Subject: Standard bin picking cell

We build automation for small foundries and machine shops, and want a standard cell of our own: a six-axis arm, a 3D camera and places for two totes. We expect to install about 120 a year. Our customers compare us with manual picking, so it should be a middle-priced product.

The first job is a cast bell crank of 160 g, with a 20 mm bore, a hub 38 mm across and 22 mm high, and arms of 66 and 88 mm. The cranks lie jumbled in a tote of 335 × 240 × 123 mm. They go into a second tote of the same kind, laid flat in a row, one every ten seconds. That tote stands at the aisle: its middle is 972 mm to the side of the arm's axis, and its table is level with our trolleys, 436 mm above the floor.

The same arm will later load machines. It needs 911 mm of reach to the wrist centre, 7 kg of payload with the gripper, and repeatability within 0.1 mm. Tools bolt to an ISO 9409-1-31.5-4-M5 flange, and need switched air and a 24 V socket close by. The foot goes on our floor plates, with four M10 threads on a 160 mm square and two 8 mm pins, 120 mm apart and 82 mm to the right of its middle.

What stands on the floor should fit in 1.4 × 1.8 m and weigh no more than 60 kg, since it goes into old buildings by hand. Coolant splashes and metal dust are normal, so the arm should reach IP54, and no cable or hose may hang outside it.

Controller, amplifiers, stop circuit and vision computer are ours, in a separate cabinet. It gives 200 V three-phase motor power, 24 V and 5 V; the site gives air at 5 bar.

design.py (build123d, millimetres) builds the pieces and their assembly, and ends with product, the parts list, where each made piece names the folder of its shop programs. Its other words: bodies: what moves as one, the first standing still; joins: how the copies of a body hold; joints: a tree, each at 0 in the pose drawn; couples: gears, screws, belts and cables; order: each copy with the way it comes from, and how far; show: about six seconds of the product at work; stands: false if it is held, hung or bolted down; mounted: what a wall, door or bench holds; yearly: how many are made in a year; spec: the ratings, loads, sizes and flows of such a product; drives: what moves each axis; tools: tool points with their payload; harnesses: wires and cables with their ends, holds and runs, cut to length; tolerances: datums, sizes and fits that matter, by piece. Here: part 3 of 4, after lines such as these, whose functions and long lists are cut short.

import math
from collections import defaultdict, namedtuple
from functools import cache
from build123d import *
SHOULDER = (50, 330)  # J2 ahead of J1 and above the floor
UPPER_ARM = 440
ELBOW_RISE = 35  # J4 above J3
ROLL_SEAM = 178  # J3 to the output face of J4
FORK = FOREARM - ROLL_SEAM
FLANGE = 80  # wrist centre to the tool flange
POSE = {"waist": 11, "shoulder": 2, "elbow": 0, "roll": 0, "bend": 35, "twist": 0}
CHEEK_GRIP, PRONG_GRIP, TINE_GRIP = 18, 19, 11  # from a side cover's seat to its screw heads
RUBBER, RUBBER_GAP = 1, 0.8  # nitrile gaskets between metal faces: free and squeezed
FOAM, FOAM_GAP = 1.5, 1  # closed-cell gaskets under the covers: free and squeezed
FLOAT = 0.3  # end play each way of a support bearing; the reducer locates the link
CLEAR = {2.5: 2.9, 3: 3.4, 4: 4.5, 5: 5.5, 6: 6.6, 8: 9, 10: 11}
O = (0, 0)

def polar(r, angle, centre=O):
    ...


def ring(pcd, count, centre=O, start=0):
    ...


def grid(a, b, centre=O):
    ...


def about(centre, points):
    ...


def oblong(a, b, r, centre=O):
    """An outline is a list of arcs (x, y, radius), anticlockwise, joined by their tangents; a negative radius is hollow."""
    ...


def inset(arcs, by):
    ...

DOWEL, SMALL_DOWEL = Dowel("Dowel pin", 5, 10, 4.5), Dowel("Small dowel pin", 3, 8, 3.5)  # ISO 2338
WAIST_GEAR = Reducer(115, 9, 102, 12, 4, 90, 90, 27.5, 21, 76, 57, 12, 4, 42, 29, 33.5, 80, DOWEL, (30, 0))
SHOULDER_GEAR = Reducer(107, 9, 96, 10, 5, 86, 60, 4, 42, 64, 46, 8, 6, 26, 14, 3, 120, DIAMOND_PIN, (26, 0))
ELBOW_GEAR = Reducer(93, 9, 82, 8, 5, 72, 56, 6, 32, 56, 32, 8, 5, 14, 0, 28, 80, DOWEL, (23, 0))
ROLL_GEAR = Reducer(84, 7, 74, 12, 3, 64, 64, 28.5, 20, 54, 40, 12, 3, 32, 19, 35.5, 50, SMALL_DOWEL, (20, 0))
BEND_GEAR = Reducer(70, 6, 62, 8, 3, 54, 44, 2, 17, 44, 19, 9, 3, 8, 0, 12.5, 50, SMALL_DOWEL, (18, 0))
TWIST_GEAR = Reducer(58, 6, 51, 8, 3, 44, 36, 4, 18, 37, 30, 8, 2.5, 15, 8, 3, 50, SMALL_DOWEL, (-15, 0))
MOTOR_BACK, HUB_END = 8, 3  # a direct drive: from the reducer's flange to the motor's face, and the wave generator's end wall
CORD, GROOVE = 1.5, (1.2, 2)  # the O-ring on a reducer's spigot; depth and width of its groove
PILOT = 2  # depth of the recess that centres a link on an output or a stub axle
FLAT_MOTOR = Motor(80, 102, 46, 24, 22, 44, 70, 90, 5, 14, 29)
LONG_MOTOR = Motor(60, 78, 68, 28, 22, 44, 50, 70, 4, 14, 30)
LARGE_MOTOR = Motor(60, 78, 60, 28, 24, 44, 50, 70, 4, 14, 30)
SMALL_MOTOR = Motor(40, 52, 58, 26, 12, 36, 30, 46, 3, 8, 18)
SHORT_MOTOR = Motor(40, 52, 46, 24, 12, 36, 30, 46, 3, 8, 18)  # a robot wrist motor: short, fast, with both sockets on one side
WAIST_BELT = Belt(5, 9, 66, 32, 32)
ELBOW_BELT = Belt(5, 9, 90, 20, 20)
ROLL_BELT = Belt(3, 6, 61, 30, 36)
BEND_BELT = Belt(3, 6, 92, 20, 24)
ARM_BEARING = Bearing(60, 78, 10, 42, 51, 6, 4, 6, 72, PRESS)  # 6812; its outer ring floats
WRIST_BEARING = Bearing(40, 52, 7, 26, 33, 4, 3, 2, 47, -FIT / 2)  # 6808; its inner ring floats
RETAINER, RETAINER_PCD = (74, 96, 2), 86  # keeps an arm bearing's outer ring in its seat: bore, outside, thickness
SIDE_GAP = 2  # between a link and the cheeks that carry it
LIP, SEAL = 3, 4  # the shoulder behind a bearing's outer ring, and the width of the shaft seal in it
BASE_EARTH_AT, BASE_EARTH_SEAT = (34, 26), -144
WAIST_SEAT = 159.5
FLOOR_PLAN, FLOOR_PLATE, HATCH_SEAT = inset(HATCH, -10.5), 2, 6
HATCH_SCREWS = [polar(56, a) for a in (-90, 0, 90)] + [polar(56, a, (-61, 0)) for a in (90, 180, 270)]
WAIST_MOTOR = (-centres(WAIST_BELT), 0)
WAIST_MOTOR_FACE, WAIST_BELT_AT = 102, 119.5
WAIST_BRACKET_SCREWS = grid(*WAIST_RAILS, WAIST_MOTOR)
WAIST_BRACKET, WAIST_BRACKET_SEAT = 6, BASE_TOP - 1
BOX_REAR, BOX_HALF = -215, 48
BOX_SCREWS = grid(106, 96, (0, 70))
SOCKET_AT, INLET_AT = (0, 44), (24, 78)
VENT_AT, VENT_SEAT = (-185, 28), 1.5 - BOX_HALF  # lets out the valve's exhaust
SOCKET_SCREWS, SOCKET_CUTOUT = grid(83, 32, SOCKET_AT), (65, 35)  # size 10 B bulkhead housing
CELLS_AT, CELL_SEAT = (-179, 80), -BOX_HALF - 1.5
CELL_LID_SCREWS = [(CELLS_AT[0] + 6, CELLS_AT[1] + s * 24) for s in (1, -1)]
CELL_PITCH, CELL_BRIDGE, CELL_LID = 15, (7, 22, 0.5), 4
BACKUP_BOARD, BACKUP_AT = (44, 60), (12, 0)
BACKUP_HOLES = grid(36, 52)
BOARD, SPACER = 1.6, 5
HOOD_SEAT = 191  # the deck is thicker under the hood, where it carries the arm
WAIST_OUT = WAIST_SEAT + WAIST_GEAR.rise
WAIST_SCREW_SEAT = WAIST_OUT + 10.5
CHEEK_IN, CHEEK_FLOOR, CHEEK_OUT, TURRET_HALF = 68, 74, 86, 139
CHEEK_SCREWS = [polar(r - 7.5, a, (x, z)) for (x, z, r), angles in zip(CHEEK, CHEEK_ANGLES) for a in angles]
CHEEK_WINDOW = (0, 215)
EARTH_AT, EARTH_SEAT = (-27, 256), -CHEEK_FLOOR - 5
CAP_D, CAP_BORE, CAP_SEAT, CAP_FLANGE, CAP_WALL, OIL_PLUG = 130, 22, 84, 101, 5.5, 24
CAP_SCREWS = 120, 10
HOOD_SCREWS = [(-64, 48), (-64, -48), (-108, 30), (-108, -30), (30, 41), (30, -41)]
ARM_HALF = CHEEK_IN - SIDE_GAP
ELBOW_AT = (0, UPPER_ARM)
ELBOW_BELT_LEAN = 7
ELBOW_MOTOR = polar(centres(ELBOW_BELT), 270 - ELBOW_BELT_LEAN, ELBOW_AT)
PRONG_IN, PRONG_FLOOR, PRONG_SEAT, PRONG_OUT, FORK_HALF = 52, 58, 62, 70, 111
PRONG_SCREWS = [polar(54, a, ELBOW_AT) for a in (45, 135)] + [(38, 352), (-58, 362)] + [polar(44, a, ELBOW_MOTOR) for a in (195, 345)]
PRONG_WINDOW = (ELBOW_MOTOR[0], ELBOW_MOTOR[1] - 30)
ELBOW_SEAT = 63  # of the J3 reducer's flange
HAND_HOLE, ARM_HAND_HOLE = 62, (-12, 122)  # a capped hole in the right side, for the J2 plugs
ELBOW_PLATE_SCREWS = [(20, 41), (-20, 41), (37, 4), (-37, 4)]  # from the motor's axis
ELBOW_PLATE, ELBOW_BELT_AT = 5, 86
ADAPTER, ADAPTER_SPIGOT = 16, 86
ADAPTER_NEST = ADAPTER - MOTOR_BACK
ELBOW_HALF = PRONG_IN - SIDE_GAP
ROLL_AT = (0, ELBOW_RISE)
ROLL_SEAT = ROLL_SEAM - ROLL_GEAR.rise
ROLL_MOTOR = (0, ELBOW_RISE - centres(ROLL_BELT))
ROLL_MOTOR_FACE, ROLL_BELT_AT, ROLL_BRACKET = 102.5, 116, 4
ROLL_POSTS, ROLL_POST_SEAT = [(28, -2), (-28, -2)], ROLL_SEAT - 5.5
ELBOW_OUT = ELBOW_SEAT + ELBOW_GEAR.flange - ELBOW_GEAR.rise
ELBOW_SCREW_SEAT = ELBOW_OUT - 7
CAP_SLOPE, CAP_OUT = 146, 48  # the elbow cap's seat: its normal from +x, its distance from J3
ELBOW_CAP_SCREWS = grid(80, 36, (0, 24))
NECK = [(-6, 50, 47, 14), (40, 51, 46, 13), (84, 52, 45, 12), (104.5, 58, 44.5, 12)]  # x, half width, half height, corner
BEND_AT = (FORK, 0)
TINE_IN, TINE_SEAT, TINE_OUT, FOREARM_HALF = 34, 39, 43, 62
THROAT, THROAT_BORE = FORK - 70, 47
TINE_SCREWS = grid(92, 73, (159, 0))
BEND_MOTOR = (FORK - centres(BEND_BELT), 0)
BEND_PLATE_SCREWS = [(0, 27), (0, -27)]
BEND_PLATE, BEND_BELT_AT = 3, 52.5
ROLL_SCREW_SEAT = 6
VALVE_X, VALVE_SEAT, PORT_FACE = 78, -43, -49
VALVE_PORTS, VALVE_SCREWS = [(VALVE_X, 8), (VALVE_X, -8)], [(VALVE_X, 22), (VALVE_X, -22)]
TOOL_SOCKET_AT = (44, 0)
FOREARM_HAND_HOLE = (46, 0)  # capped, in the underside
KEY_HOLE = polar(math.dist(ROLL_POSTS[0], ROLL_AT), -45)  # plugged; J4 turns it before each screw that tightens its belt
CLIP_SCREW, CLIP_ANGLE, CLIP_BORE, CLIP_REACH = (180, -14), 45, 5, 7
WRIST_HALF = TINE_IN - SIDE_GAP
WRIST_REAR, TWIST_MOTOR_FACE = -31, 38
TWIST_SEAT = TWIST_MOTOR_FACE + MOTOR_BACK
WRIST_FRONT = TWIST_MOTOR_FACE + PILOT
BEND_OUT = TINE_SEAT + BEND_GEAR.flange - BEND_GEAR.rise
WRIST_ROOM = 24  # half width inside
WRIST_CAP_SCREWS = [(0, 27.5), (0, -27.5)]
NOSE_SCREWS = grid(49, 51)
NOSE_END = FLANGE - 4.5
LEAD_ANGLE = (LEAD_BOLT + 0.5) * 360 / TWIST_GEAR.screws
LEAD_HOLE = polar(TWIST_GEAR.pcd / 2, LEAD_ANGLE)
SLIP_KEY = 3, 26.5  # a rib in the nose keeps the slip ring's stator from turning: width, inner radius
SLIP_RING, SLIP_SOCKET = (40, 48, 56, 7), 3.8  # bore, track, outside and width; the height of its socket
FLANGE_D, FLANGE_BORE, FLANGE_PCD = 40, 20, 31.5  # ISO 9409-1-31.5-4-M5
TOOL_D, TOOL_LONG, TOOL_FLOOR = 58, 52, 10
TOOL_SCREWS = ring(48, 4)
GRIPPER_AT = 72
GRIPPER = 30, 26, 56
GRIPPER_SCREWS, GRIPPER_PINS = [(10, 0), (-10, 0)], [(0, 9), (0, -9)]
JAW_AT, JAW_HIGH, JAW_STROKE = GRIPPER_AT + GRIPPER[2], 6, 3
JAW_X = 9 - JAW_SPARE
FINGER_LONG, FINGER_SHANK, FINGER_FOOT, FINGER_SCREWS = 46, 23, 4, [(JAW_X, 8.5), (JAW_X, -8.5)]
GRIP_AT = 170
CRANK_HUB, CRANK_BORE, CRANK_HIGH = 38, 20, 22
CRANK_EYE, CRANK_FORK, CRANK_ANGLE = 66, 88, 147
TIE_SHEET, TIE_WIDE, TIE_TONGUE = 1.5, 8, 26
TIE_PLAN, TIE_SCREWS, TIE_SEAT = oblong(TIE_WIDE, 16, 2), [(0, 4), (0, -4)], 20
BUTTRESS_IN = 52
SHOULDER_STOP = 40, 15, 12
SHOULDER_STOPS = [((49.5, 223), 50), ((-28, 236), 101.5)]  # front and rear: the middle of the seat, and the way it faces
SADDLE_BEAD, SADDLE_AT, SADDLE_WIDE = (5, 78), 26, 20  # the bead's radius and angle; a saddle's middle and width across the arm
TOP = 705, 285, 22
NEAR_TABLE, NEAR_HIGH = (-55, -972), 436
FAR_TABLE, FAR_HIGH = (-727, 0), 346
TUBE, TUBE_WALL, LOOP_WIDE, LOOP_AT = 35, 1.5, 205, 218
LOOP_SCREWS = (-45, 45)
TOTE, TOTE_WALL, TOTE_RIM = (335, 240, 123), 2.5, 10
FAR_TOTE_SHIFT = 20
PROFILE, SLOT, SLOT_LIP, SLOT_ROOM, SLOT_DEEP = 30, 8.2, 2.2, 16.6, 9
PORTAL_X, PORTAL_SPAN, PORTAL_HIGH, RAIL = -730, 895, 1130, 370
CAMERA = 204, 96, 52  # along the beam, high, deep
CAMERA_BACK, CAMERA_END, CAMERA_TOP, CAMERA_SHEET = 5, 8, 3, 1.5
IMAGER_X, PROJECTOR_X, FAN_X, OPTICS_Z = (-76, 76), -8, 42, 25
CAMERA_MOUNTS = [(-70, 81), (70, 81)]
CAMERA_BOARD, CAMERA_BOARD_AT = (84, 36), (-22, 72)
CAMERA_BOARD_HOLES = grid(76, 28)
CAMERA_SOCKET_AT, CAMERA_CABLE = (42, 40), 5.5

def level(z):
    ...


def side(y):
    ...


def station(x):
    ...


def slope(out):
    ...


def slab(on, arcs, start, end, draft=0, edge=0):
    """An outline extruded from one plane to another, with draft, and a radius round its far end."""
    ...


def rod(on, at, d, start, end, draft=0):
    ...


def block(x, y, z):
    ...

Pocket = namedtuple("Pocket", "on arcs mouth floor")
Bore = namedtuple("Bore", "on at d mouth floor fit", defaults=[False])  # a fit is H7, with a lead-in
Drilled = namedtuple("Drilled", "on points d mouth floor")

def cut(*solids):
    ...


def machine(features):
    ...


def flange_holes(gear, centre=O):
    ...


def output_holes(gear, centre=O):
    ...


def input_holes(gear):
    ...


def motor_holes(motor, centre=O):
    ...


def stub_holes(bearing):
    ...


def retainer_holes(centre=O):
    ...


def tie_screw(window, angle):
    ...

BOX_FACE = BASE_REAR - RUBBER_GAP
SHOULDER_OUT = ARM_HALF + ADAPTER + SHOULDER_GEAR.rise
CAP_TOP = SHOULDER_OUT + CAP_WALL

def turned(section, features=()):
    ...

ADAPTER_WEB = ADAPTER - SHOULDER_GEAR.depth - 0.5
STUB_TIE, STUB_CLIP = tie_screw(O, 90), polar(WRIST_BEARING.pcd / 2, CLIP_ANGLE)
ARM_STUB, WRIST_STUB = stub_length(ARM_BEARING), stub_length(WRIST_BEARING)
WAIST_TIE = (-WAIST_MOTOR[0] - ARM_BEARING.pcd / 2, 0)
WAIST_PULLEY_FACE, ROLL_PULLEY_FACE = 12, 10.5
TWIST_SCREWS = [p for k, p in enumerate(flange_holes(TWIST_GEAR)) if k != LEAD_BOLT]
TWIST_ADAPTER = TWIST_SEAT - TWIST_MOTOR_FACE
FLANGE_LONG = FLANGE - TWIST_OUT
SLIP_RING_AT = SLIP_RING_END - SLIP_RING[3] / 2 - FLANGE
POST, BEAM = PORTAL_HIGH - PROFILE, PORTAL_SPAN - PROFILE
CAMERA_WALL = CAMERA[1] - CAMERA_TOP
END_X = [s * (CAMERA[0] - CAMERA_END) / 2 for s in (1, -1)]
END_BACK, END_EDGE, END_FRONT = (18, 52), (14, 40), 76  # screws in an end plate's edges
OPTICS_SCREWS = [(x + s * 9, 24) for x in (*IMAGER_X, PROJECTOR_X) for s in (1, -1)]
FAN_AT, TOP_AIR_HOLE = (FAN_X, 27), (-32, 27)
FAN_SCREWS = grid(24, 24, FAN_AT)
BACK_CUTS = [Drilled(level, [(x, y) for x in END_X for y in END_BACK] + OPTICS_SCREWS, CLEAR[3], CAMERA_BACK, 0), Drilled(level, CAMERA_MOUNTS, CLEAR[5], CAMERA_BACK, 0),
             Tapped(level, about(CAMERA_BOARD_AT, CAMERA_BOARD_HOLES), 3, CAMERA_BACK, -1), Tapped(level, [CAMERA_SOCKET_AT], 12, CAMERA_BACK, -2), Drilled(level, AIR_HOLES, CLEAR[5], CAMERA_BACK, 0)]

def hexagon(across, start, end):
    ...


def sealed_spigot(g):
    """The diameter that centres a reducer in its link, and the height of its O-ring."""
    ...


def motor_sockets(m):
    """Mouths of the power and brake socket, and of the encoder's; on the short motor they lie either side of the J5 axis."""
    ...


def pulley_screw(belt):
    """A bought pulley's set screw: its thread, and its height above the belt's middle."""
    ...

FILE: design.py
def make_bulkhead_socket():
    with BuildPart() as socket:
        add([slab(level, oblong(93, 43, 4), 0, 4), slab(level, oblong(73, 40, 4), 4, 18, edge=1), slab(level, inset(oblong(*SOCKET_CUTOUT, 6), 1), 0, -8)])
        cut(slab(level, oblong(65, 33, 2), 18, 8))
        add([rod(side, (0, 12), 5, s * 19, s * 23) for s in (1, -1)])  # pegs for the hood's lever
        machine([Drilled(level, about((-SOCKET_AT[0], -SOCKET_AT[1]), SOCKET_SCREWS), CLEAR[4], 4, 0), Drilled(level, SOCKET_PINS, 1.6, 8, 4)])
    return socket.part


SOCKET_PINS = [(4.6 * i - 19, 4.6 * j - 11.5) for i in range(6) for j in range(6)]  # the power module
SOCKET_PINS += [(3 * i + 10.2, 3 * j - 12) for i in range(4) for j in range(9)]  # the signal module


def slip_race(play):
    return rod(level, O, SLIP_RING[1] + 2 + play, 2 - play, SLIP_RING[3] - 2 + play)


def make_slip_ring_stator():
    """It runs on the rotor's own bearing, and has a notch for a stop and a socket on its back."""
    socket = Pos(*LEAD_HOLE) * Rot(0, 0, LEAD_ANGLE)
    with BuildPart() as stator:
        add([rod(level, O, SLIP_RING[2], 0, SLIP_RING[3]), socket * block((-2.9, 2.9), (-4, 4), (-SLIP_SOCKET, 1))])
        cut(rod(level, O, SLIP_RING[1] + 0.1, -0.3, SLIP_RING[3]), socket * block((-2.2, 2.2), (-3.2, 3.2), (-SLIP_SOCKET, 3 - SLIP_SOCKET)))
        cut(slip_race(0.1), block((-SLIP_KEY[0] / 2 - 0.2, SLIP_KEY[0] / 2 + 0.2), (0.5 - SLIP_KEY[1], -SLIP_RING[2]), (0, SLIP_RING[3])))
    return stator.part


def make_slip_ring_rotor():
    with BuildPart() as rotor:
        add([rod(level, O, SLIP_RING[1], 0, SLIP_RING[3]), slip_race(0)])
        cut(rod(level, O, SLIP_RING[0], 0, SLIP_RING[3]))
    return rotor.part


def make_round_socket():
    with BuildPart() as socket:
        add([rod(level, O, 12, -9, 11), hexagon(15, 0, 3)])
        cut(rod(level, O, 10, 11, 3) - rod(level, O, 8, 11, 3))
    return socket.part


def make_air_inlet():
    with BuildPart() as union:
        add([rod(level, O, 12, -14, 0), hexagon(14, 0, 5), rod(level, O, 9, 5, 9)])
        cut(rod(level, O, 4, 9, -14))
    return union.part


def make_air_outlet():
    with BuildPart() as fitting:
        add([rod(level, O, 5, -4, 0), rod(level, O, 9.8, 0, 14.5), rod(level, O, 8, 14.5, 16.5)])
        cut(rod(level, O, 4, 16.5, 2), hexagon(2.5, 2, -4))
    return fitting.part


VALVE, VALVE_HOSE, VALVE_PLUG = (24, 54, 20), (6, 8), (6, -10)


def make_valve():
    with BuildPart() as valve:
        add(slab(level, oblong(*VALVE[:2], 2), 0, VALVE[2], edge=1))
        machine([Drilled(level, about((-VALVE_X, 0), VALVE_PORTS), 5, 0, 6), Drilled(level, about((-VALVE_X, 0), VALVE_SCREWS), 3, 0, 6), Drilled(level, [VALVE_HOSE], 4, VALVE[2], 8),
                 Pocket(level, oblong(4.4, 4, 0, VALVE_PLUG), VALVE[2], VALVE[2] - 3)])
    return valve.part


CELL_PLACES, CELL_LONG = grid(CELL_PITCH, CELL_PITCH), 50.3  # IEC LR6


def make_cell_holder():
    with BuildPart() as holder:
        add([slab(level, oblong(32.6, 32.6, 6), 0, -52.5), slab(level, oblong(38, 60, 5), 0, 1.5)])
        machine([Drilled(level, CELL_PLACES, 14.6, 1.5, -48.9), Drilled(level, about((-CELLS_AT[0], -CELLS_AT[1]), CELL_LID_SCREWS), CLEAR[3], 1.5, 0)])
    return holder.part


def make_cell():
    return turned([(0, 0), (14.3, 0), (14.3, 49.1), (5.1, 49.1), (5.1, CELL_LONG), (0, CELL_LONG)])


def make_gripper_body():
    with BuildPart() as body:
        add(slab(level, oblong(*GRIPPER[:2], 4), GRIPPER_AT, JAW_AT, edge=1.5))
        cut(block((-20, 20), (-6.05, 6.05), (JAW_AT - 4, JAW_AT)), block((-20, 20), (-9.05, 9.05), (JAW_AT - 8.05, JAW_AT - 3.95)))
        cut(block((-3.2, 3.2), (-2.2, 2.2), (GRIPPER_AT, GRIPPER_AT + 3)))
        machine([Drilled(level, GRIPPER_SCREWS, 3, GRIPPER_AT, GRIPPER_AT + 7), Drilled(level, GRIPPER_PINS, SMALL_DOWEL.d, GRIPPER_AT, GRIPPER_AT + SMALL_DOWEL.long - SMALL_DOWEL.proud)])
    return body.part


def make_gripper_jaw():
    with BuildPart() as jaw:
        add([block((JAW_X - 5.5, JAW_X + 5.5), (-half, half), (JAW_AT + low, JAW_AT + high)) for half, low, high in ((9, -8, -4), (6, -4, 0.2), (12, 0.2, JAW_HIGH))])
        machine([Drilled(level, FINGER_SCREWS, 3, JAW_AT + JAW_HIGH, JAW_AT + 1)])
    return jaw.part


IMAGER_TOP, PROJECTOR_TOP = 38, 36


def optics(wide, top, deep, lens, reach):
    with BuildPart() as unit:
        add(slab(side, oblong(wide, deep, 2, (0, CAMERA_BACK + deep / 2)), 6, top))
        add([rod(side, (0, OPTICS_Z), lens, 6, -reach), rod(side, (0, OPTICS_Z), lens + 5, 6, 3)])
        cut(rod(side, (0, OPTICS_Z), lens - 3, -reach, 2 - reach), block((-6, 6), (top - 3, top), (OPTICS_Z + 5.8, OPTICS_Z + 10.2)))
        machine([Drilled(level, [(x - IMAGER_X[0], y) for x, y in OPTICS_SCREWS[:2]], 3, CAMERA_BACK, CAMERA_BACK + 6)])
    return unit.part


def make_imager():
    return optics(29, IMAGER_TOP, 34.5, 17, 22)


def make_projector():
    return optics(60, PROJECTOR_TOP, 38, 22, 14)


def make_fan():
    with BuildPart() as fan:
        add(slab(level, oblong(30, 30, 3), 0, 10))
        machine([Bore(level, O, 28, 10, 0), Drilled(level, grid(24, 24), 3, 10, 0)])
        add(rod(level, O, 14, 1, 10))
        with PolarLocations(10, 7):
            with Locations((0, 0, 5.5)):
                Box(8.6, 0.8, 8, rotation=(40, 0, 0))
    return fan.part


def make_hammer_nut():
    with BuildPart() as nut:
        add(slab(station, [(8, 0, 0), (-8, 0, 0), (-8, -2.4, 0), (-6.2, -4.2, 0), (6.2, -4.2, 0), (8, -2.4, 0)], -3.9, 3.9))
        add(rod(level, O, 7.8, 0, 1.6))
        cut(rod(level, O, 5, 2, -5))
    return nut.part


def make_slot_clip():
    with BuildPart() as clip:
        add([block((-4, 4), (-SLOT / 2 + 0.1, SLOT / 2 - 0.1), (0, -8)), block((-4, 4), (-5.5, 5.5), (-SLOT_LIP, -4))])
        machine([Drilled(station, [(0, -4)], CAMERA_CABLE, 4, -4)])
    return clip.part


def make_tote():
    long, wide, high = TOTE
    rim = oblong(long, wide, 14)
    with BuildPart() as tote:
        add([slab(level, inset(rim, TOTE_RIM - TOTE_WALL), 0, high), slab(level, rim, high - 5, high, edge=2), slab(level, inset(rim, 2), 6, 9)])
        add([block((x - 1.5, x + 1.5), (2 - wide / 2, wide / 2 - 2), (6, high - 3)) for x in (-long / 2 + 18, -102, 102, long / 2 - 18)])
        add([block((2 - long / 2, long / 2 - 2), (y - 1.5, y + 1.5), (6, high - 3)) for y in (-78, 78)])
        add(slab(station, oblong(100, 22, 5, (0, high - 27)), 2 - long / 2, long / 2 - 2) - slab(station, oblong(94, 22, 3, (0, high - 30)), -long, long))  # grips
        cut(slab(level, inset(rim, TOTE_RIM), high, TOTE_WALL, edge=2))
    return tote.part


def make_bell_crank():
    """The workpiece: a hub with one eyed and one forked arm."""
    eye, fork, half = polar(CRANK_EYE, CRANK_ANGLE), (CRANK_FORK, 0), CRANK_HIGH / 2
    with BuildPart() as crank:
        add([rod(level, O, CRANK_HUB, -half, half), rod(level, eye, 24, -half, half), slab(level, [(0, 0, 17), (*eye, 10)], -5, 5), slab(level, [(0, 0, 14), (*fork, 9)], -half, half)])
        cut(block((34, CRANK_FORK + 20), (-20, 20), (-5, 5)))
        machine([Bore(level, O, CRANK_BORE, half, -half), Drilled(level, [eye], 11, half, -half), Drilled(level, [fork], 8, half, -half)])
    return crank.part


# ================================================================ where everything goes, in the order of assembly
BASE = Rot(0, 0, 180)
TURRET = BASE * Rot(0, 0, POSE["waist"])
ARM = TURRET * Pos(SHOULDER[0], 0, SHOULDER[1]) * Rot(0, POSE["shoulder"], 0)
ELBOW = ARM * Pos(0, 0, UPPER_ARM) * Rot(0, -POSE["elbow"], 0)

FORE = ELBOW * Pos(ROLL_SEAM, 0, ELBOW_RISE) * Rot(POSE["roll"], 0, 0)
WRIST = FORE * Pos(FORK, 0, 0) * Rot(0, POSE["bend"], 0)
HAND = WRIST * Location(station(FLANGE)) * Rot(0, 0, POSE["twist"])
PORTAL = Pos(PORTAL_X, 0, 0)
HEAD_FRAME = PORTAL * Pos(0, 0, PORTAL_HIGH - CAMERA[1]) * Location(station(PROFILE / 2))
X, Y, Z = Vector(1, 0, 0), Vector(0, 1, 0), Vector(0, 0, 1)
places, bodies, joins, order = defaultdict(list), defaultdict(list), [], []


def point(frame, *p):
    return [round(v, 3) for v in (frame * Pos(*p)).position]


def heading(frame, v):
    return [round(c, 6) for c in (frame * Pos(v)).position - frame.position]


def seat(on, at, height, way):
    """A place on a plane, with z along (1) or against (-1) that family's axis."""
    return Location(Plane(on(height).from_local_coords(at), x_dir=on(0).x_dir, z_dir=(on(1).origin - on(0).origin) * way))


def fit(piece, body, *where):
    names = [f"{piece}-{len(places[piece]) + k + 1}" for k in range(len(where))]
    places[piece] += where
    bodies[body] += names
    return names


def step(names, frame, *moves):
    """Copies that come in together; the moves lead from their place outward."""
    if len(moves) > 1:
        return {"put": names, "path": [heading(frame, v) for v in moves]}
    return {"put": names, "from": heading(frame, moves[0].normalized()), "travel": moves[0].length}


def put(piece, body, place, *moves):
    return step(fit(piece, body, place), place, *moves)


def screws(size, body, frame, on, points, height, way, kind="Screw"):
    where = [frame * seat(on, p, height, way) for p in points]
    return step(fit(f"{kind} {size}", body, *where), where[0], Z * 55)


def bench(name, steps, frame, *moves):
    return [{"group": name, "steps": steps}, step([f"@{name}"], frame, *moves)]


def dowels(pin, body, host, face, points):
    """Pins pressed into a face; those of the tool are m6 in H7, both drawn at one size"""
    names = fit(pin.name, body, *[face * Pos(*p, pin.proud - pin.long) for p in points])
    joins.extend([name, host, "press"] for name in names)
    return step(names, face, Z * 30)


# The pieces that bolt to a reducer's output: the reducer, the face that lies on it, and the way that face looks.
OUTPUT_FACES = {"Turret": (WAIST_GEAR, level, WAIST_OUT, -1), "Shoulder cap": (SHOULDER_GEAR, level, SHOULDER_OUT, -1), "Elbow housing": (ELBOW_GEAR, side, ELBOW_OUT, 1),
                "Forearm": (ROLL_GEAR, station, 0, -1), "Wrist body": (BEND_GEAR, side, BEND_OUT, 1), "Tool flange": (TWIST_GEAR, level, -FLANGE_LONG, -1)}


def pinned(piece, body, frame):
    """A link takes its dowel on the bench, so that no press force goes through the reducer's bearing."""
    g, on, face, way = OUTPUT_FACES[piece]
    return [put(piece, body, frame, Z * 60), dowels(g.dowel, body, f"{piece}-1", frame * seat(on, O, face, way), [g.dowel_at])]


def reducer(joint, g, fixed, moving, place, move, output, shaft=0):
    """A reducer with its O-ring; its output and its input shaft stand at the angles given."""
    name = joint.capitalize()
    parts = fit(f"{name} reducer", fixed, place) + fit(f"{name} reducer output", moving, place * Rot(0, 0, output)) + fit(f"{name} wave generator", f"{joint} input", place * Rot(0, 0, shaft))
    return [step(parts, place, move), wound(f"{name} O-ring", fixed, place * Pos(0, 0, sealed_spigot(g)[1]))]


motors = {}


def motor(joint, size, m, body, rotor, place, move=Z * -150):
    parts = [fit(f"{size} motor {part}", body, place)[0] for part in ("stator", "brake", "encoder")]
    motors[joint] = m, place, parts, fit(f"{size} motor rotor", f"{joint} {rotor}", place)[0]
    return step([*parts, motors[joint][3]], place, move)


def pulley(piece, belt, bore, body, place, way=1):
    m, z = pulley_screw(belt)
    return [put(piece, body, place, Z * 60 * way), put(f"Set screw M{m}x5", body, place * seat(station, (0, z), bore / 2 - 1 + 5, 1), Z * 15)]


def wound(piece, body, place):
    return {"put": fit(piece, body, place), "in_place": "wound"}  # an O-ring is stretched over its spigot, a slack belt slid on over a pulley's open side


def tie_bracket(body, place):
    return [put("Tie bracket", body, place, Z * 60), screws("M3x6", body, place, level, TIE_SCREWS, TIE_SHEET, 1)]


def support(name, link, cheek, place):
    """The right side of a fork: its seal, bearing and stub axle. Each ring that is tight is pressed on its own face."""
    at, casting = place * Pos(0, 0, PILOT + SIDE_GAP + LIP), f"{cheek.capitalize()}-1"
    seal, axle = put(f"{name} seal", cheek, at * Pos(0, 0, -SEAL - FLOAT), Z * 60), put(f"{name} stub axle", link, place, Z * 60)
    outer, inner = fit(f"{name} bearing outer ring", cheek, at), fit(f"{name} bearing inner ring", link, at)
    joins.append([*seal["put"], casting, "press"])
    if name == "Wrist":
        joins.append([*outer, casting, "press"])
        return [seal, step(outer + inner, at, Z * 60), axle]
    joins.append([*inner, *axle["put"], "press"])
    return [seal, *bench(f"{link} axle", [axle, step(outer + inner, at, Z * -40)], at, Z * 60)]


def arm_support(link, cheek, place, turn):
    """At J2 and J3 it has a retainer too; turn leads from the stub axle's frame to the cheek's."""
    face = place * Pos(0, 0, ARM_STUB + FLOAT - ARM_BEARING.collar) * Rot(0, 0, turn)
    return [*support("Arm", link, cheek, place), put("Bearing retainer", cheek, face, Z * 60), screws("M4x10", cheek, face, level, retainer_holes(), RETAINER[2], 1, "Button screw"),
            screws("M4x30", link, place, level, stub_holes(ARM_BEARING), ARM_STUB, 1)]


def covers(name, body, frame, rim, points, grip, size):
    steps = []
    for s, hand in ((1, "Left"), (-1, "Right")):
        steps += [put(f"{name.capitalize()} gasket", body, frame * Location(side(s * rim + FOAM * (s > 0))), Z * -80 * s), put(f"{hand} {name} cover", body, frame, Y * 80 * s),
                  screws(size, body, frame, side, points, s * (rim + grip), s)]
    return steps


# The arm's screws are class 12.9, its button screws 10.9. All are set with medium thread locker, which also seals the holes
# that go through; metal flanges without a gasket have a bead of anaerobic sealant at the rim. Neither is drawn
# In aluminium they are tightened to 1.4 (M3), 3.2 (M4), 6.5 (M5) and 11 N m (M6). Motor mounts, earth seats and the socket's face stay bare and dry.
# In the reducers' steel outputs, which drive their links by friction on bare, dry faces, they are tightened to 1.1 (M2.5), 2 (M3), 4.5 (M4), 9 (M5) and 14 N m (M6).

# J1
gear, drive = BASE * Pos(0, 0, WAIST_SEAT), BASE * Pos(*WAIST_MOTOR, WAIST_MOTOR_FACE)
wheel = gear * Pos(0, 0, -WAIST_GEAR.tail - WAIST_PULLEY_FACE)
BASE_TIE = drive * seat(level, WAIST_TIE, -TIE_SHEET, 1)
order += [put("Base", "base", BASE, Z * 200)]
order += bench("waist gear", [*reducer("waist", WAIST_GEAR, "base", "turret", gear, Z * 80, POSE["waist"]), put("Waist pulley", "waist input", wheel, Z * -40), screws("M3x16", "waist input", wheel, level, input_holes(WAIST_GEAR), 0, -1)], gear, Z * 100)
order += [screws("M4x20", "base", gear, level, flange_holes(WAIST_GEAR), WAIST_GEAR.flange, 1)]
order += bench("waist drive", [
    put("Waist motor bracket", "base", drive, Z * 60), motor("waist", "Flat", FLAT_MOTOR, "base", "rotor", drive), screws("M5x12", "base", drive, level, motor_holes(FLAT_MOTOR), WAIST_BRACKET, 1),
    *bench("waist motor pulley", pulley("Waist motor pulley", WAIST_BELT, FLAT_MOTOR.shaft, "waist rotor", drive * seat(level, O, WAIST_BELT_AT - WAIST_MOTOR_FACE, -1)), drive, Z * 60),  # hub toward the motor, its set screw started first
    put("Tie bracket", "base", BASE_TIE, Z * -120), screws("M3x6", "base", BASE_TIE, level, TIE_SCREWS, 0, -1)], drive, Z * -3, X * 26, Z * -40, X * 14, Z * -130)
order += [wound("Waist belt", "base", BASE * Pos(*WAIST_MOTOR, WAIST_BELT_AT)), step(fit("Sealing washer", "base", *[BASE * Pos(*p, WAIST_BRACKET_SEAT) for p in WAIST_BRACKET_SCREWS]), BASE, Z * 60),
          screws("M5x16", "base", BASE, level, WAIST_BRACKET_SCREWS, WAIST_BRACKET_SEAT + 1, 1), put("Waist cable tube", "turret", TURRET * Pos(0, 0, WAIST_OUT), Z * 100),
          *bench("pinned turret", pinned("Turret", "turret", TURRET), TURRET, Z * 100), screws("M4x16", "turret", TURRET, level, output_holes(WAIST_GEAR), WAIST_SCREW_SEAT, 1)]
CHEEK_TIE = TURRET * seat(side, tie_screw(CHEEK_WINDOW, 20), -CHEEK_FLOOR - 2, -1) * Rot(0, 0, 200)
earth_screw = screws("M4x6", "turret", TURRET, side, [EARTH_AT], EARTH_SEAT - 0.8, -1)  # over its ring terminal
base_earth_screw = screws("M4x6", "base", BASE, station, [BASE_EARTH_AT], BASE_EARTH_SEAT - 0.8, -1)
pads = [put("Shoulder stop", "turret", TURRET * Pos(x, s * (BUTTRESS_IN + SHOULDER_STOP[1] / 2), z) * Rot(0, 90 - up, 0), Z * 30) for (x, z), up in SHOULDER_STOPS for s in (1, -1)]
order += [*tie_bracket("turret", CHEEK_TIE), earth_screw, base_earth_screw, *pads]
joins += [[*pad["put"], "Turret-1", "glue"] for pad in pads]

# J2
stub = ARM * seat(side, O, PILOT - ARM_HALF, -1) * Rot(0, 0, 180)
SHOULDER_TIE = stub * Pos(*STUB_TIE, ARM_STUB) * Rot(0, 0, 270)
adapter = ARM * seat(side, O, ARM_HALF, 1)
gear, drive, cap = adapter * Pos(0, 0, ADAPTER), adapter * Pos(0, 0, ADAPTER_NEST) * Rot(0, 0, -90), TURRET * seat(side, SHOULDER, 0, 1)
saddles = fit("Elbow stop", "upper arm", *[ARM * seat(side, ELBOW_MOTOR, s * SADDLE_AT + SADDLE_WIDE / 2, -1) for s in (1, -1)])
order += [put("Upper arm", "upper arm", ARM, Z * 200), step(saddles, ARM, Z * 40)]
joins += [[saddle, "Upper arm-1", "glue"] for saddle in saddles]
order += bench("shoulder drive", [
    put("Shoulder adapter", "upper arm", adapter, Z * 60), motor("shoulder", "Long", LONG_MOTOR, "upper arm", "input", drive),
    screws("M4x10", "upper arm", adapter, level, motor_holes(LONG_MOTOR), ADAPTER_WEB, 1), *reducer("shoulder", SHOULDER_GEAR, "upper arm", "turret", gear, Z * 60, -POSE["shoulder"], -90),
    screws("M5x12", "shoulder input", drive, level, [O], LONG_MOTOR.nose + HUB_END, 1)], gear, Z * 200)
order += [screws("M5x35", "upper arm", gear, level, flange_holes(SHOULDER_GEAR), SHOULDER_GEAR.flange, 1),
          *bench("pinned cap", [*pinned("Shoulder cap", "turret", cap), put("Cap O-ring", "turret", cap * Pos(0, 0, SHOULDER_OUT + GROOVE[0] - CORD / 2), Z * -60)], cap, Z * 60),
          screws("M5x25", "turret", cap, level, ring(*CAP_SCREWS), CAP_FLANGE, 1), screws("M6x16", "turret", cap, level, output_holes(SHOULDER_GEAR), CAP_TOP, 1),
          put("Oil plug", "turret", cap * Pos(0, 0, CAP_TOP), Z * 40), *arm_support("upper arm", "turret", stub, POSE["shoulder"] - 180), *tie_bracket("upper arm", SHOULDER_TIE)]

# J3
gear, drive = ARM * seat(side, ELBOW_AT, ELBOW_SEAT + ELBOW_GEAR.flange, -1), ARM * seat(side, ELBOW_MOTOR, PRONG_SEAT, 1) * Rot(0, 0, 90)
stub = ELBOW * seat(side, O, PILOT - ELBOW_HALF, -1)
ELBOW_TIE = stub * Pos(*STUB_TIE, ARM_STUB) * Rot(0, 0, 270)
PRONG_TIE = ARM * seat(side, tie_screw(PRONG_WINDOW, 25), -PRONG_SEAT - 4, -1) * Rot(0, 0, 205)
order += bench("pinned elbow", pinned("Elbow housing", "elbow housing", ELBOW), ELBOW, Z * 150)
order += [*bench("elbow gear", reducer("elbow", ELBOW_GEAR, "upper arm", "elbow housing", gear, Z * -60, POSE["elbow"]), gear, Z * -60),
          screws("M5x20", "upper arm", gear, level, flange_holes(ELBOW_GEAR), 0, -1), screws("M5x16", "elbow housing", ELBOW, side, output_holes(ELBOW_GEAR), ELBOW_SCREW_SEAT, -1),
          *arm_support("elbow housing", "upper arm", stub, -POSE["elbow"]), *tie_bracket("elbow housing", ELBOW_TIE), *tie_bracket("upper arm", PRONG_TIE)]
order += bench("elbow drive", [
    put("Elbow motor plate", "upper arm", ARM * seat(side, ELBOW_MOTOR, PRONG_SEAT + ELBOW_PLATE, -1), Z * -60), motor("elbow", "Large", LARGE_MOTOR, "upper arm", "rotor", drive),
    screws("M4x12", "upper arm", drive, level, motor_holes(LARGE_MOTOR), ELBOW_PLATE, 1),
    *pulley("Elbow pulley", ELBOW_BELT, LARGE_MOTOR.shaft, "elbow rotor", drive * seat(level, O, ELBOW_BELT_AT - PRONG_SEAT, -1), -1)], drive, Z * 160)  # hub toward the motor: each pulley guides one edge of the belt
order += [*pulley("Elbow pulley", ELBOW_BELT, ELBOW_GEAR.shaft, "elbow input", ARM * seat(side, ELBOW_AT, ELBOW_BELT_AT, 1)),
          wound("Elbow belt", "upper arm", ARM * seat(side, ELBOW_MOTOR, ELBOW_BELT_AT, -1) * Rot(0, 0, 90 - ELBOW_BELT_LEAN)),
          screws("M4x12", "upper arm", ARM, side, about(ELBOW_MOTOR, ELBOW_PLATE_SCREWS), PRONG_SEAT + ELBOW_PLATE, 1)]

# J4
gear, drive = ELBOW * seat(station, ROLL_AT, ROLL_SEAT, 1), ELBOW * seat(station, ROLL_MOTOR, ROLL_MOTOR_FACE, 1)
wheel = gear * Pos(0, 0, -ROLL_GEAR.tail - ROLL_PULLEY_FACE)
order += bench("roll drive", [
    put("Roll motor bracket", "elbow housing", drive, Z * 60), motor("roll", "Small", SMALL_MOTOR, "elbow housing", "rotor", drive * Rot(0, 0, 90)), screws("M3x8", "elbow housing", drive, level, motor_holes(SMALL_MOTOR), ROLL_BRACKET, 1),
    *pulley("Roll motor pulley", ROLL_BELT, SMALL_MOTOR.shaft, "roll rotor", drive * Pos(0, 0, ROLL_BELT_AT - ROLL_MOTOR_FACE) * Rot(0, 0, 90))], ELBOW, X * -1, Z * 56, X * -220)
order += bench("roll gear", [*reducer("roll", ROLL_GEAR, "elbow housing", "forearm", gear, Z * 80, POSE["roll"]), put("Roll pulley", "roll input", wheel, Z * -40), screws("M3x16", "roll input", wheel, level, input_holes(ROLL_GEAR), 0, -1)], gear, Z * 100)
order.insert(-1, screws("M5x16", "elbow housing", ELBOW, station, ROLL_POSTS, ROLL_POST_SEAT, 1))
order += [screws("M3x16", "elbow housing", gear, level, flange_holes(ROLL_GEAR), ROLL_GEAR.flange, 1), wound("Roll belt", "elbow housing", ELBOW * seat(station, ROLL_MOTOR, ROLL_BELT_AT, 1) * Rot(0, 0, 90))]

# forearm and J5
VALVE_AT, CLIP = FORE * seat(side, (VALVE_X, 0), VALVE_SEAT, 1), FORE * seat(side, CLIP_SCREW, -TINE_SEAT, -1) * Rot(0, 0, -90)
order += [put("Roll cable tube", "forearm", FORE * Location(station(0)), Z * 100), *bench("pinned forearm", pinned("Forearm", "forearm", FORE), FORE, X * 100),
          screws("M3x10", "forearm", FORE, station, output_holes(ROLL_GEAR), ROLL_SCREW_SEAT, 1),
          step(fit("Screw M6x8", "forearm", FORE * seat(station, KEY_HOLE, ROLL_SCREW_SEAT + 2, 1)), FORE, X * (FOREARM_HAND_HOLE[0] - 8), Y * -KEY_HOLE[0], Z * -60),
          step(fit("Valve", "forearm", VALVE_AT), FORE, Y * 12, X * (BEND_MOTOR[0] - VALVE_X), Y * -80),
          screws("M3x10", "forearm", FORE, side, VALVE_SCREWS, PORT_FACE, -1, "Button screw"),
          step(fit("Air outlet", "forearm", *[FORE * seat(side, p, VALVE_SEAT, -1) for p in VALVE_PORTS]), FORE, Y * -40),
          put("Tool socket", "forearm", FORE * seat(side, TOOL_SOCKET_AT, PORT_FACE, -1), Z * 40), put("Sealing cap", "forearm", FORE * Location(station(THROAT)), Z * 140),
          put("Cable clip", "forearm", CLIP, Z * 40), screws("M3x6", "forearm", CLIP, level, [O], 2, 1)]
gear, drive = FORE * seat(side, BEND_AT, TINE_SEAT + BEND_GEAR.flange, -1), FORE * seat(side, BEND_MOTOR, TINE_SEAT, 1) * Rot(0, 0, -90)
stub = WRIST * seat(side, O, PILOT - WRIST_HALF, -1)
WRIST_CLIP = stub * Pos(*STUB_CLIP, WRIST_STUB + SPACER) * Rot(0, 0, CLIP_ANGLE)  # its eye looks outward, and the loop's first turn passes under it
order += bench("pinned wrist", pinned("Wrist body", "wrist", WRIST), WRIST, X * 150)
order += [*bench("bend gear", reducer("bend", BEND_GEAR, "forearm", "wrist", gear, Z * -60, -POSE["bend"]), gear, Z * -60),
          screws("M3x12", "forearm", gear, level, flange_holes(BEND_GEAR), 0, -1), screws("M3x8", "wrist", WRIST, side, output_holes(BEND_GEAR), WRIST_ROOM, -1),
          *support("Wrist", "wrist", "forearm", stub), screws("M3x20", "wrist", stub, level, stub_holes(WRIST_BEARING), WRIST_STUB, 1)]
order += bench("bend drive", [
    put("Bend motor plate", "forearm", FORE * seat(side, BEND_MOTOR, TINE_SEAT + BEND_PLATE, -1), Z * -60), motor("bend", "Small", SMALL_MOTOR, "forearm", "rotor", drive),
    screws("M3x8", "forearm", drive, level, motor_holes(SMALL_MOTOR), BEND_PLATE, 1), *pulley("Bend motor pulley", BEND_BELT, SMALL_MOTOR.shaft, "bend rotor", drive * Pos(0, 0, BEND_BELT_AT - TINE_SEAT))], drive, Z * 140)
order += [*pulley("Bend pulley", BEND_BELT, BEND_GEAR.shaft, "bend input", FORE * seat(side, BEND_AT, BEND_BELT_AT, 1)), wound("Bend belt", "forearm", FORE * seat(side, BEND_MOTOR, BEND_BELT_AT, 1)),
          screws("M3x8", "forearm", FORE, side, about(BEND_MOTOR, BEND_PLATE_SCREWS), TINE_SEAT + BEND_PLATE, 1)]

# J6
gear, drive, slip = WRIST * Location(station(TWIST_SEAT)), WRIST * Location(station(TWIST_MOTOR_FACE)) * Rot(0, 0, 180), HAND * Pos(0, 0, SLIP_RING_AT - SLIP_RING[3] / 2)
order += bench("twist drive", [
    put("Twist adapter", "wrist", gear * Pos(0, 0, -TWIST_ADAPTER), Z * 60), motor("twist", "Short", SHORT_MOTOR, "wrist", "input", drive),
    screws("M3x10", "wrist", WRIST, station, motor_holes(SHORT_MOTOR), TWIST_SEAT - 3.5, 1), *reducer("twist", TWIST_GEAR, "wrist", "flange", gear, Z * 60, POSE["twist"], 180),
    screws("M3x8", "twist input", drive, level, [O], SHORT_MOTOR.nose + HUB_END, 1, "Button screw"), put("Grease cap", "flange", gear * Pos(0, 0, TWIST_GEAR.rise), Z * 30)], gear, Z * 120)
order += [screws("M3x20", "wrist", gear, level, TWIST_SCREWS, TWIST_GEAR.flange, 1),
          put("Spacer", "wrist", WRIST_CLIP * Pos(0, 0, -SPACER), Z * 40), put("Cable clip", "wrist", WRIST_CLIP, Z * 40), screws("M3x12", "wrist", WRIST_CLIP, level, [O], 2, 1)]
order += bench("tool flange", [*pinned("Tool flange", "flange", HAND), dowels(DOWEL, "flange", "Tool flange-1", HAND, [(FLANGE_PCD / 2, 0)]),
                               step(fit("Slip ring stator", "wrist", slip) + fit("Slip ring rotor", "flange", slip), slip, Z * -40)], HAND, Z * 40)
order += [screws("M2.5x12", "flange", HAND, level, output_holes(TWIST_GEAR), -8, 1),
          put("Nose gasket", "wrist", WRIST * Location(station(WRIST_FRONT)), Z * 60), put("Wrist nose", "wrist", WRIST, X * 60), screws("M3x10", "wrist", WRIST, station, NOSE_SCREWS, WRIST_FRONT + 4, 1),
          put("Wrist seal", "wrist", WRIST * seat(station, O, NOSE_END, -1), Z * -30), step(fit("Wrist cap gasket", "wrist", WRIST * Location(station(WRIST_REAR - FOAM))), WRIST, X * -15, Z * 100),
          put("Wrist cap", "wrist", WRIST, X * -15, Z * 100), screws("M3x10", "wrist", WRIST, station, WRIST_CAP_SCREWS, WRIST_REAR - 4, -1)]
joins += [["Waist cable tube-1", "Turret-1", "press"], ["Roll cable tube-1", "Forearm-1", "press"], ["Sealing cap-1", "Forearm-1", "press"],
          ["Grease cap-1", "Twist reducer output-1", "press"], ["Wrist seal-2", "Wrist nose-1", "press"], ["Slip ring rotor-1", "Tool flange-1", "glue"]]

# connector housing, floor plate and covers
SOCKET, INLET, CELL_HOLDER = BASE * seat(station, SOCKET_AT, BOX_REAR, -1), BASE * seat(station, INLET_AT, BOX_REAR, -1), BASE * seat(side, CELLS_AT, CELL_SEAT, -1)
floor, board_screws = HATCH_SEAT - RUBBER_GAP, about(BACKUP_AT, BACKUP_HOLES)
order += [put("Housing gasket", "base", BASE * Location(station(BOX_FACE)), Z * -40), put("Connector housing", "base", BASE, X * -60), screws("M4x16", "base", BASE, station, BOX_SCREWS, BOX_FACE - 7, -1),
          put("Bulkhead socket", "base", SOCKET, Z * 40), screws("M4x10", "base", BASE, station, SOCKET_SCREWS, BOX_REAR - 4, -1), put("Air inlet", "base", INLET, Z * 40),
          put("Vent", "base", BASE * seat(side, VENT_AT, VENT_SEAT, -1), Z * 40), put("Cell holder", "base", CELL_HOLDER, Z * 140),
          step(fit("Cell", "base", *[CELL_HOLDER * Pos(*p, 1.5 - CELL_LONG / 2) * Rot(180 * k, 0, 0) * Pos(0, 0, -CELL_LONG / 2) for k, p in enumerate(CELL_PLACES)]), CELL_HOLDER, Z * 140)]
lid = BASE * Location(side(CELL_SEAT - 1.5))
bridges = fit("Cell bridge", "base", *[lid * Pos(CELLS_AT[0] + s * CELL_PITCH / 2, CELLS_AT[1]) for s in (1, -1)])
order += bench("battery lid", [put("Battery lid", "base", lid, Z * 20), step(bridges, lid, Z * -20), put("Lid gasket", "base", lid, Z * -20)], lid, Z * 80)
order += [screws("M3x10", "base", lid, level, CELL_LID_SCREWS, CELL_LID, 1)]
joins += [[bridge, "Battery lid-1", "glue"] for bridge in bridges]
order += bench("floor plate", [
    put("Floor plate", "base", BASE * Pos(0, 0, floor - FLOOR_PLATE), Z * 20), put("Floor gasket", "base", BASE * Pos(0, 0, floor), Z * 20), step(fit("Standoff", "base", *[BASE * Pos(*p, floor) for p in board_screws]), BASE, Z * 20),
    screws("M3x6", "base", BASE, level, board_screws, floor - FLOOR_PLATE, -1, "Button screw"), put("Backup board", "base", BASE * Pos(*BACKUP_AT, floor + 2 * SPACER), Z * 30),
    screws("M3x6", "base", BASE, level, board_screws, floor + 2 * SPACER + BOARD, 1)], BASE, Z * -60)
order += [screws("M4x10", "base", BASE, level, HATCH_SCREWS, floor - FLOOR_PLATE, -1, "Button screw"), put("Hood gasket", "turret", TURRET * Pos(0, 0, HOOD_SEAT), Z * 65, X * -240),
          step(fit("Window gasket", "turret", TURRET * Location(side(FOAM_GAP - BUTTRESS_IN))), TURRET, Y * 20, Z * 20, X * -200), put("Turret hood", "turret", TURRET, Vector(-7, 0, 33), X * -240), screws("M4x16", "turret", TURRET, level, HOOD_SCREWS, HOOD_SEAT + 9, 1),
          *covers("turret", "turret", TURRET, CHEEK_OUT, CHEEK_SCREWS, CHEEK_GRIP, "M4x25"), *covers("elbow", "upper arm", ARM, PRONG_OUT, PRONG_SCREWS, PRONG_GRIP, "M3x25"), *covers("forearm", "forearm", FORE, TINE_OUT, TINE_SCREWS, TINE_GRIP, "M3x16"),
          put("Elbow cap gasket", "elbow housing", ELBOW * Location(slope(CAP_OUT)), Z * 80), put("Elbow cap", "elbow housing", ELBOW, slope(80).origin), screws("M3x12", "elbow housing", ELBOW, slope, ELBOW_CAP_SCREWS, CAP_OUT + 6, 1)]
order += [put("Hand hole cap", "upper arm", ARM * seat(side, ARM_HAND_HOLE, 1.5 - ARM_HALF, -1), Z * 40), put("Hand hole cap", "forearm", FORE * seat(level, FOREARM_HAND_HOLE, 1 - NECK[1][2], -1), Z * 40)]
joins += [["Hand hole cap-1", "Upper arm-1", "press"], ["Hand hole cap-2", "Forearm-1", "press"]]
joins += [["Window gasket-1", "Turret-1", "glue"]]  # self-adhesive

# gripper
jaws = {"left jaw": HAND, "right jaw": HAND * Rot(0, 0, 180)}
order += [put("Tool adapter", "flange", HAND, Z * 40), screws("M5x16", "flange", HAND, level, ring(FLANGE_PCD, 4, O, 45), TOOL_FLOOR, 1)]
order += bench("gripper", [
    step(fit("Gripper body", "flange", HAND) + [fit("Gripper jaw", jaw, place)[0] for jaw, place in jaws.items()], HAND, Z * 60),
    dowels(SMALL_DOWEL, "flange", "Gripper body-1", HAND * seat(level, O, GRIPPER_AT, -1), GRIPPER_PINS), put("Gripper mount", "flange", HAND, Z * -40),
    screws("M3x12", "flange", HAND, level, GRIPPER_SCREWS, GRIPPER_AT - 6, -1),
    *[s for jaw, place in jaws.items() for s in (put("Finger", jaw, place * Pos(0, 0, JAW_AT + JAW_HIGH), Z * 60), screws("M3x8", jaw, place, level, FINGER_SCREWS, JAW_AT + JAW_HIGH + FINGER_FOOT, 1))]], HAND, Z * 60)
order += [screws("M3x10", "flange", HAND, level, TOOL_SCREWS, TOOL_LONG + 4, 1), put("Bell crank", "flange", HAND * Pos(0, 0, GRIP_AT) * Rot(0, 0, 121), Z * 40)]

# tables and totes
TOTES = []
for name, frame, high, leg, shift in (("near", Pos(*NEAR_TABLE, 0), NEAR_HIGH, "Long leg", 0), ("far", Pos(*FAR_TABLE, 0) * Rot(0, 0, 90), FAR_HIGH, "Short leg", -FAR_TOTE_SHIFT)):
    under = high - TOP[2]
    steps = [put("Table top", "base", frame * Pos(0, 0, under), Z * 60)]
    for s in (1, -1):
        loop = frame * Pos(s * LOOP_AT, 0, 0) * Rot(0, 0, 90)
        foot = put("Foot bar", "base", loop * Pos(0, 0, TUBE / 2) * Rot(0, 90, 0), X * 60)
        legs = step(fit(leg, "base", *[loop * Rot(0, 0, a) * Pos((LOOP_WIDE - TUBE) / 2, 0, under / 2) for a in (0, 180)]), loop, Z * 60)
        head = put("Head bar", "base", loop * Pos(0, 0, under - TUBE / 2) * Rot(0, -90, 0), X * 60)
        joins += [[bar["put"][0], upright, "weld"] for bar in (foot, head) for upright in legs["put"]]  # MIG, round the mitres
        steps += bench(f"{name} loop {1 + (s < 0)}", [foot, legs, head], loop, Z * -60)
        steps += [screws("5x18", "base", frame, level, [(s * LOOP_AT, y) for y in LOOP_SCREWS], under - TUBE_WALL, -1, "Wood screw")]
    TOTES.append(frame * Pos(0, shift, high))
    order += [*bench(f"{name} table", steps, frame, X * 1200), put("Tote", "base", TOTES[-1], Z * 20, X * 600)]
    joins.append([f"Tote-{len(TOTES)}", f"Table top-{len(TOTES)}", "rests"])
# The workpieces: tote, place in it, heading, pitch, roll, and what each lies on (0 is the tote).
LOW, HIGH = TOTE_WALL + CRANK_HIGH / 2, TOTE_WALL + 1.5 * CRANK_HIGH
CRANKS = [*[(1, (x, 40, LOW), -88, 0, 180, [0]) for x in (-105, -22, 42)],
          (2, (-112, -5, LOW), 97, 0, 0, [0]), (2, (-70, -8, LOW), 97, 0, 0, [0]), (2, (8, 0, LOW), 88, 0, 180, [0]), (2, (100, 10, LOW), -90, 0, 0, [0]),
          (2, (-52, 32, HIGH), 7, 0, 0, [5, 6, 7]), (2, (58, 14, HIGH), -10, 0, 180, [7, 8]), (2, (-36, -2, 49.1), 72, -23, 196.8, [0, 9]), (2, (72, -12, 55.1), -92, 26.1, 178.3, [0, 10])]
for tote, at, yaw, pitch, roll, below in CRANKS:
    crank = fit("Bell crank", "base", TOTES[tote - 1] * Pos(at) * Rot(0, 0, yaw) * Rot(0, pitch, 0) * Rot(roll, 0, 0))
    order += [step(crank, Pos(), Z * 130)]
    joins += [[*crank, f"Bell crank-{k}" if k else f"Tote-{tote}", "rests"] for k in below]

# portal
bolt_seat = PROFILE / 2 - SLOT_DEEP
steps = [put("Portal beam", "base", PORTAL * seat(side, (0, PORTAL_HIGH - PROFILE / 2), -BEAM / 2, 1), X * 60)]
for s in (1, -1):
    post = PORTAL * Pos(0, s * PORTAL_SPAN / 2, PROFILE) * Rot(0, 0, s * 90)
    rail = PORTAL * Pos(-RAIL / 2, s * PORTAL_SPAN / 2, PROFILE / 2) * Rot(0, 90, 0)
    steps += [put("Portal post", "base", post, X * 60), screws("M8x40", "base", post, station, [(0, POST - PROFILE / 2)], bolt_seat, 1),
              put("Foot rail", "base", rail, X * 60), screws("M8x40", "base", rail, station, [(0, RAIL / 2)], bolt_seat, 1)]
steps[1:1] = [put("Hammer nut", "base", HEAD_FRAME * Pos(x, y, -SLOT_LIP), X * math.copysign(BEAM / 2, x)) for x, y in CAMERA_MOUNTS]
SLOT_CLIPS = [PORTAL * seat(station, (y, PORTAL_HIGH - PROFILE / 2), -PROFILE / 2, -1) for y in (190, 350)]
SLOT_CLIPS += [PORTAL * seat(station, (PORTAL_SPAN / 2, z), -PROFILE / 2, -1) * Rot(0, 0, 90) for z in (1020, 720, 420, 120)]
steps[3:3] = [step(fit("Slot clip", "base", *SLOT_CLIPS[:2]), PORTAL, Y * 300)]
steps += [step(fit("Slot clip", "base", *SLOT_CLIPS[2:]), PORTAL, Z * POST)]
joins += [[f"Slot clip-{k}", "Portal beam-1" if k < 3 else "Portal post-1", "clamp"] for k in range(1, len(SLOT_CLIPS) + 1)]  # each wedges in its slot with a quarter turn
order += bench("portal", steps, PORTAL, X * -600)

# camera
board_screws, edge_screws = about(CAMERA_BOARD_AT, CAMERA_BOARD_HOLES), [(x, z) for x in END_X for z in END_EDGE]
order += bench("camera", [
    put("Camera back", "base", HEAD_FRAME, Z * 60), step(fit("Camera end", "base", *[HEAD_FRAME * Location(station(x - CAMERA_END / 2)) for x in END_X]), HEAD_FRAME, Z * 60),
    step(fit("Imager", "base", *[HEAD_FRAME * Pos(x, 0, 0) for x in IMAGER_X]) + fit("Projector", "base", HEAD_FRAME * Pos(PROJECTOR_X, 0, 0)), HEAD_FRAME, Z * 60),
    screws("M3x10", "base", HEAD_FRAME, level, BACK_CUTS[0].points, 0, -1), put("Camera socket", "base", HEAD_FRAME * seat(level, CAMERA_SOCKET_AT, 0, -1), Z * 40),
    step(fit("Spacer", "base", *[HEAD_FRAME * Pos(*p, CAMERA_BACK) for p in board_screws]), HEAD_FRAME, Z * 60), put("Camera board", "base", HEAD_FRAME * Pos(*CAMERA_BOARD_AT, CAMERA_BACK + SPACER), Z * 60),
    screws("M3x10", "base", HEAD_FRAME, level, board_screws, CAMERA_BACK + SPACER + BOARD, 1)], HEAD_FRAME, Z * 100)
order += [screws("M5x12", "base", HEAD_FRAME, level, CAMERA_MOUNTS, CAMERA_BACK, 1)]

order += bench("camera top", [put("Camera top", "base", HEAD_FRAME * Location(side(CAMERA[1])), Z * -40), put("Fan", "base", HEAD_FRAME * seat(side, FAN_AT, CAMERA_WALL, -1), Z * 40),
                              screws("M3x8", "base", HEAD_FRAME, side, FAN_SCREWS, CAMERA[1], 1, "Button screw")], HEAD_FRAME, Y * 60)
order += [screws("M3x8", "base", HEAD_FRAME, side, edge_screws, CAMERA[1], 1, "Button screw"), put("Camera cover", "base", HEAD_FRAME, Y * -130),
          screws("M3x6", "base", HEAD_FRAME, side, edge_screws, 0, -1, "Button screw"), screws("M3x6", "base", HEAD_FRAME, level, [(x, END_FRONT) for x in END_X], CAMERA[2], 1, "Button screw")]


# ================================================================ wiring
# The controller stands in a cabinet of its own, with the six-axis amplifier and the two-channel stop circuit, which cuts
# the motor and brake supplies so that the brakes close. Its cable ends at the bulkhead socket in the base.
#   200 V, three phases   amplifier             motors J1 to J3, 3.2 A (9 A peak), AWG20; J4 to J6, 1.1 A (3.3 A peak), AWG24   power module, pins 1 to 36
#   24 V, 6 x 0.3 A       brake outputs         one pair to each brake, in its motor's plug                                    power module
#   5 V, 0.5 A            encoder interface     through the backup board to the six encoders, each with a screened data pair   signal module, pins 37 to 56
#   6 V                   four AA cells         through the backup board to the encoders' counters
#   24 V, 1 A             tool I/O              gripper (by the slip ring), valve and tool socket                              signal module, pins 57 to 66
#   earth                 cabinet               the socket's frame and by it the connector housing; screws in base and turret  the frame's terminals, 73 and 74
#                                               each motor's frame, and by its bare mount the link that carries it             power module
#   air, 5 bar            inlet in the base     4 mm hose to the valve in the forearm; exhaust through the hollow axes to the vent
#   24 V, 0.75 A          vision computer       M12 socket behind the camera; by the camera board to projector, imagers and fan
# Every wire in the arm is insulated for 600 V, and the bundle has a braided sleeve wherever it crosses a joint or a cast edge.
DATA_LINES, SUPPLY_LINES = {"SD{}P": "yellow", "SD{}N": "green", "SCREEN": "screen"}, {"+5V": "red", "GND": "black", "VBAT": "orange"}
GRIPPER_LINES, TOOL_LINES = ["GRIP_24V", "GRIP_0V", "GRIP_OPEN", "GRIP_HELD"], ["TOOL_24V", "TOOL_IN", "TOOL_0V", "TOOL_OUT"]
COLOURS = ["brown", "blue", "white", "green", "pink", "yellow", "black", "grey", "red", "violet", "orange", "red-blue", "grey-pink", "white-green"]
LAN = {n: [f"{line}{n}" for line in ("TXP", "TXN", "RXP", "RXN")] for n in (1, 2)}
CAMERA_PLUGS = {"J1": ["+24V_IN", "GND", "START", "DONE", *LAN[1], *LAN[2]], "J2": ["+24V", "GND", "TRIGGER", "STROBE1", *LAN[1]], "J3": ["+24V", "GND", "TRIGGER", "STROBE2", *LAN[2]],
                "J4": ["+24V", "GND", "READY", "SYNC", "SDA", "SCL"], "J5": ["+24V", "FAN"]}


def end(copy, kind, frame, at, out, row=Y, **words):
    return {"on": copy, "by": kind, "at": point(frame, *at), "out": heading(frame, out), "row": heading(frame, row), **words}


def hold(frame, at, along, **words):
    return {"at": point(frame, *at), "along": heading(frame, along), **words}


def via(frame, *points):
    return [point(frame, *p) for p in points]


def leads(nets, start, first, finish, amps=0.3):
    return [[net, f"{start}.{first + k}", f"{finish}.{k + 1}", f"AWG26 {COLOURS[k]} PTFE flex 600 V", amps] for k, net in enumerate(nets)]


def data_pair(n, start, first, finish, last, mm2=0.08, d=2):
    return {"kind": f"2x{mm2} screened twisted pair robot cable", "d": d, "from": start, "to": finish,
            "cores": [[net.format(n), str(first + k), str(last + k), colour, 0.02] for k, (net, colour) in enumerate(DATA_LINES.items())]}


def encoder_supply(start, first, finish):
    return [[net, f"{start}.{first + k}", f"{finish}.{4 + k}", f"AWG28 {colour} PTFE flex 600 V", 0.08] for k, (net, colour) in enumerate(SUPPLY_LINES.items())]


def sleeved(*run):
    return {"via": list(run), "cover": "braid"}


def inline_plug(out, mate):
    """The tool socket's leads are plugged above the forearm's hand hole."""
    return {"by": "Micro-Fit 2x2", "at": point(FORE, TOOL_SOCKET_AT[0], 8, -30), "out": heading(FORE, out), "row": heading(FORE, X), "body": "forearm", "mates": mate}


arm_ends = {
    "bulkhead": end("Connector housing-1", "heavy-duty 74", SOCKET, (0, 0, -8), -Z, X, drawn="Bulkhead socket-1", fitted_in_place=True, amps=10), "air": end("Air inlet-1", "fitting", INLET, (0, 0, -14), -Z),
    "earth": end(earth_screw["put"][0], "ring M4", TURRET, (EARTH_AT[0], EARTH_SEAT, EARTH_AT[1]), -Z, -Y),
    "base earth": end(base_earth_screw["put"][0], "ring M4", BASE, (BASE_EARTH_SEAT, *BASE_EARTH_AT), -Y, -X),
    "encoders": {"board": "Backup board-1", "ref": "J1"}, "link": {"board": "Backup board-1", "ref": "J2"},
    "valve air": end("Valve-1", "fitting", VALVE_AT, (*VALVE_HOSE, VALVE[2]), Z), "valve": end("Valve-1", "JST GH 2", VALVE_AT, (*VALVE_PLUG, VALVE[2]), Z),
    "tool": inline_plug(Y, "Tool socket.plug"),
    "slip ring": end("Slip ring stator-1", "JST GH 4", slip * Pos(*LEAD_HOLE) * Rot(0, 0, LEAD_ANGLE), (0, 0, -SLIP_SOCKET), -Z, after="@tool flange", fitted_in_place=True),
}
arm_wires = [["+5V_IN", "bulkhead.55", "link.19", "AWG24 red PTFE flex 600 V", 0.5], ["GND", "bulkhead.56", "link.20", "AWG24 black PTFE flex 600 V", 0.5], *leads(GRIPPER_LINES, "bulkhead", 57, "slip ring"),
             *leads(["VALVE_24V", "VALVE_0V"], "bulkhead", 61, "valve", amps=0.05), *leads(TOOL_LINES, "bulkhead", 63, "tool", amps=0.5),
             *[["PE", f"bulkhead.{pin}", f"{stud}.1", "AWG20 green-yellow PTFE flex 600 V", 0] for pin, stud in ((73, "base earth"), (74, "earth"))]]
arm_cables = [{"kind": "PU hose", "d": 4, "from": "air", "to": "valve air"}]
for n, joint in enumerate(POSE, 1):
    m, place, parts, _ = motors[joint]
    (power, encoder), later = motor_sockets(m), {"after": f"@{joint} drive"} if n > 4 else {}
    arm_ends[f"motor {n}"] = end(parts[m is not SHORT_MOTOR], "Micro-Fit 2x3", place, power, X, **later)
    arm_ends[f"encoder {n}"] = end(parts[2 * (m is not SHORT_MOTOR)], "JST GH 6", place, encoder, X, **later)
    size, amps = ("AWG20", 3.2) if n <= 3 else ("AWG24", 1.1)
    for pin, (net, wire, load) in enumerate([(f"U{n}", f"{size} red", amps), (f"V{n}", f"{size} white", amps), (f"W{n}", f"{size} black", amps), ("PE", f"{size} green-yellow", 0),
                                             (f"BRAKE{n}", "AWG26 brown", 0.3), ("BRAKE_0V", "AWG26 blue", 0.3)], 1):
        arm_wires.append([net, f"bulkhead.{6 * (n - 1) + pin}", f"motor {n}.{pin}", f"{wire} PTFE flex 600 V", load])
    arm_cables.append(data_pair(n, "bulkhead", 34 + 3 * n, "link", 3 * n - 2, 0.14, 2.3))
    if n > 1:
        arm_cables.append(data_pair(n, "encoders", 3 * n - 5, f"encoder {n}", 1))
        arm_wires += encoder_supply("encoders", 3 * n + 10, f"encoder {n}")
waist_encoder = arm_ends.pop("encoder 1")
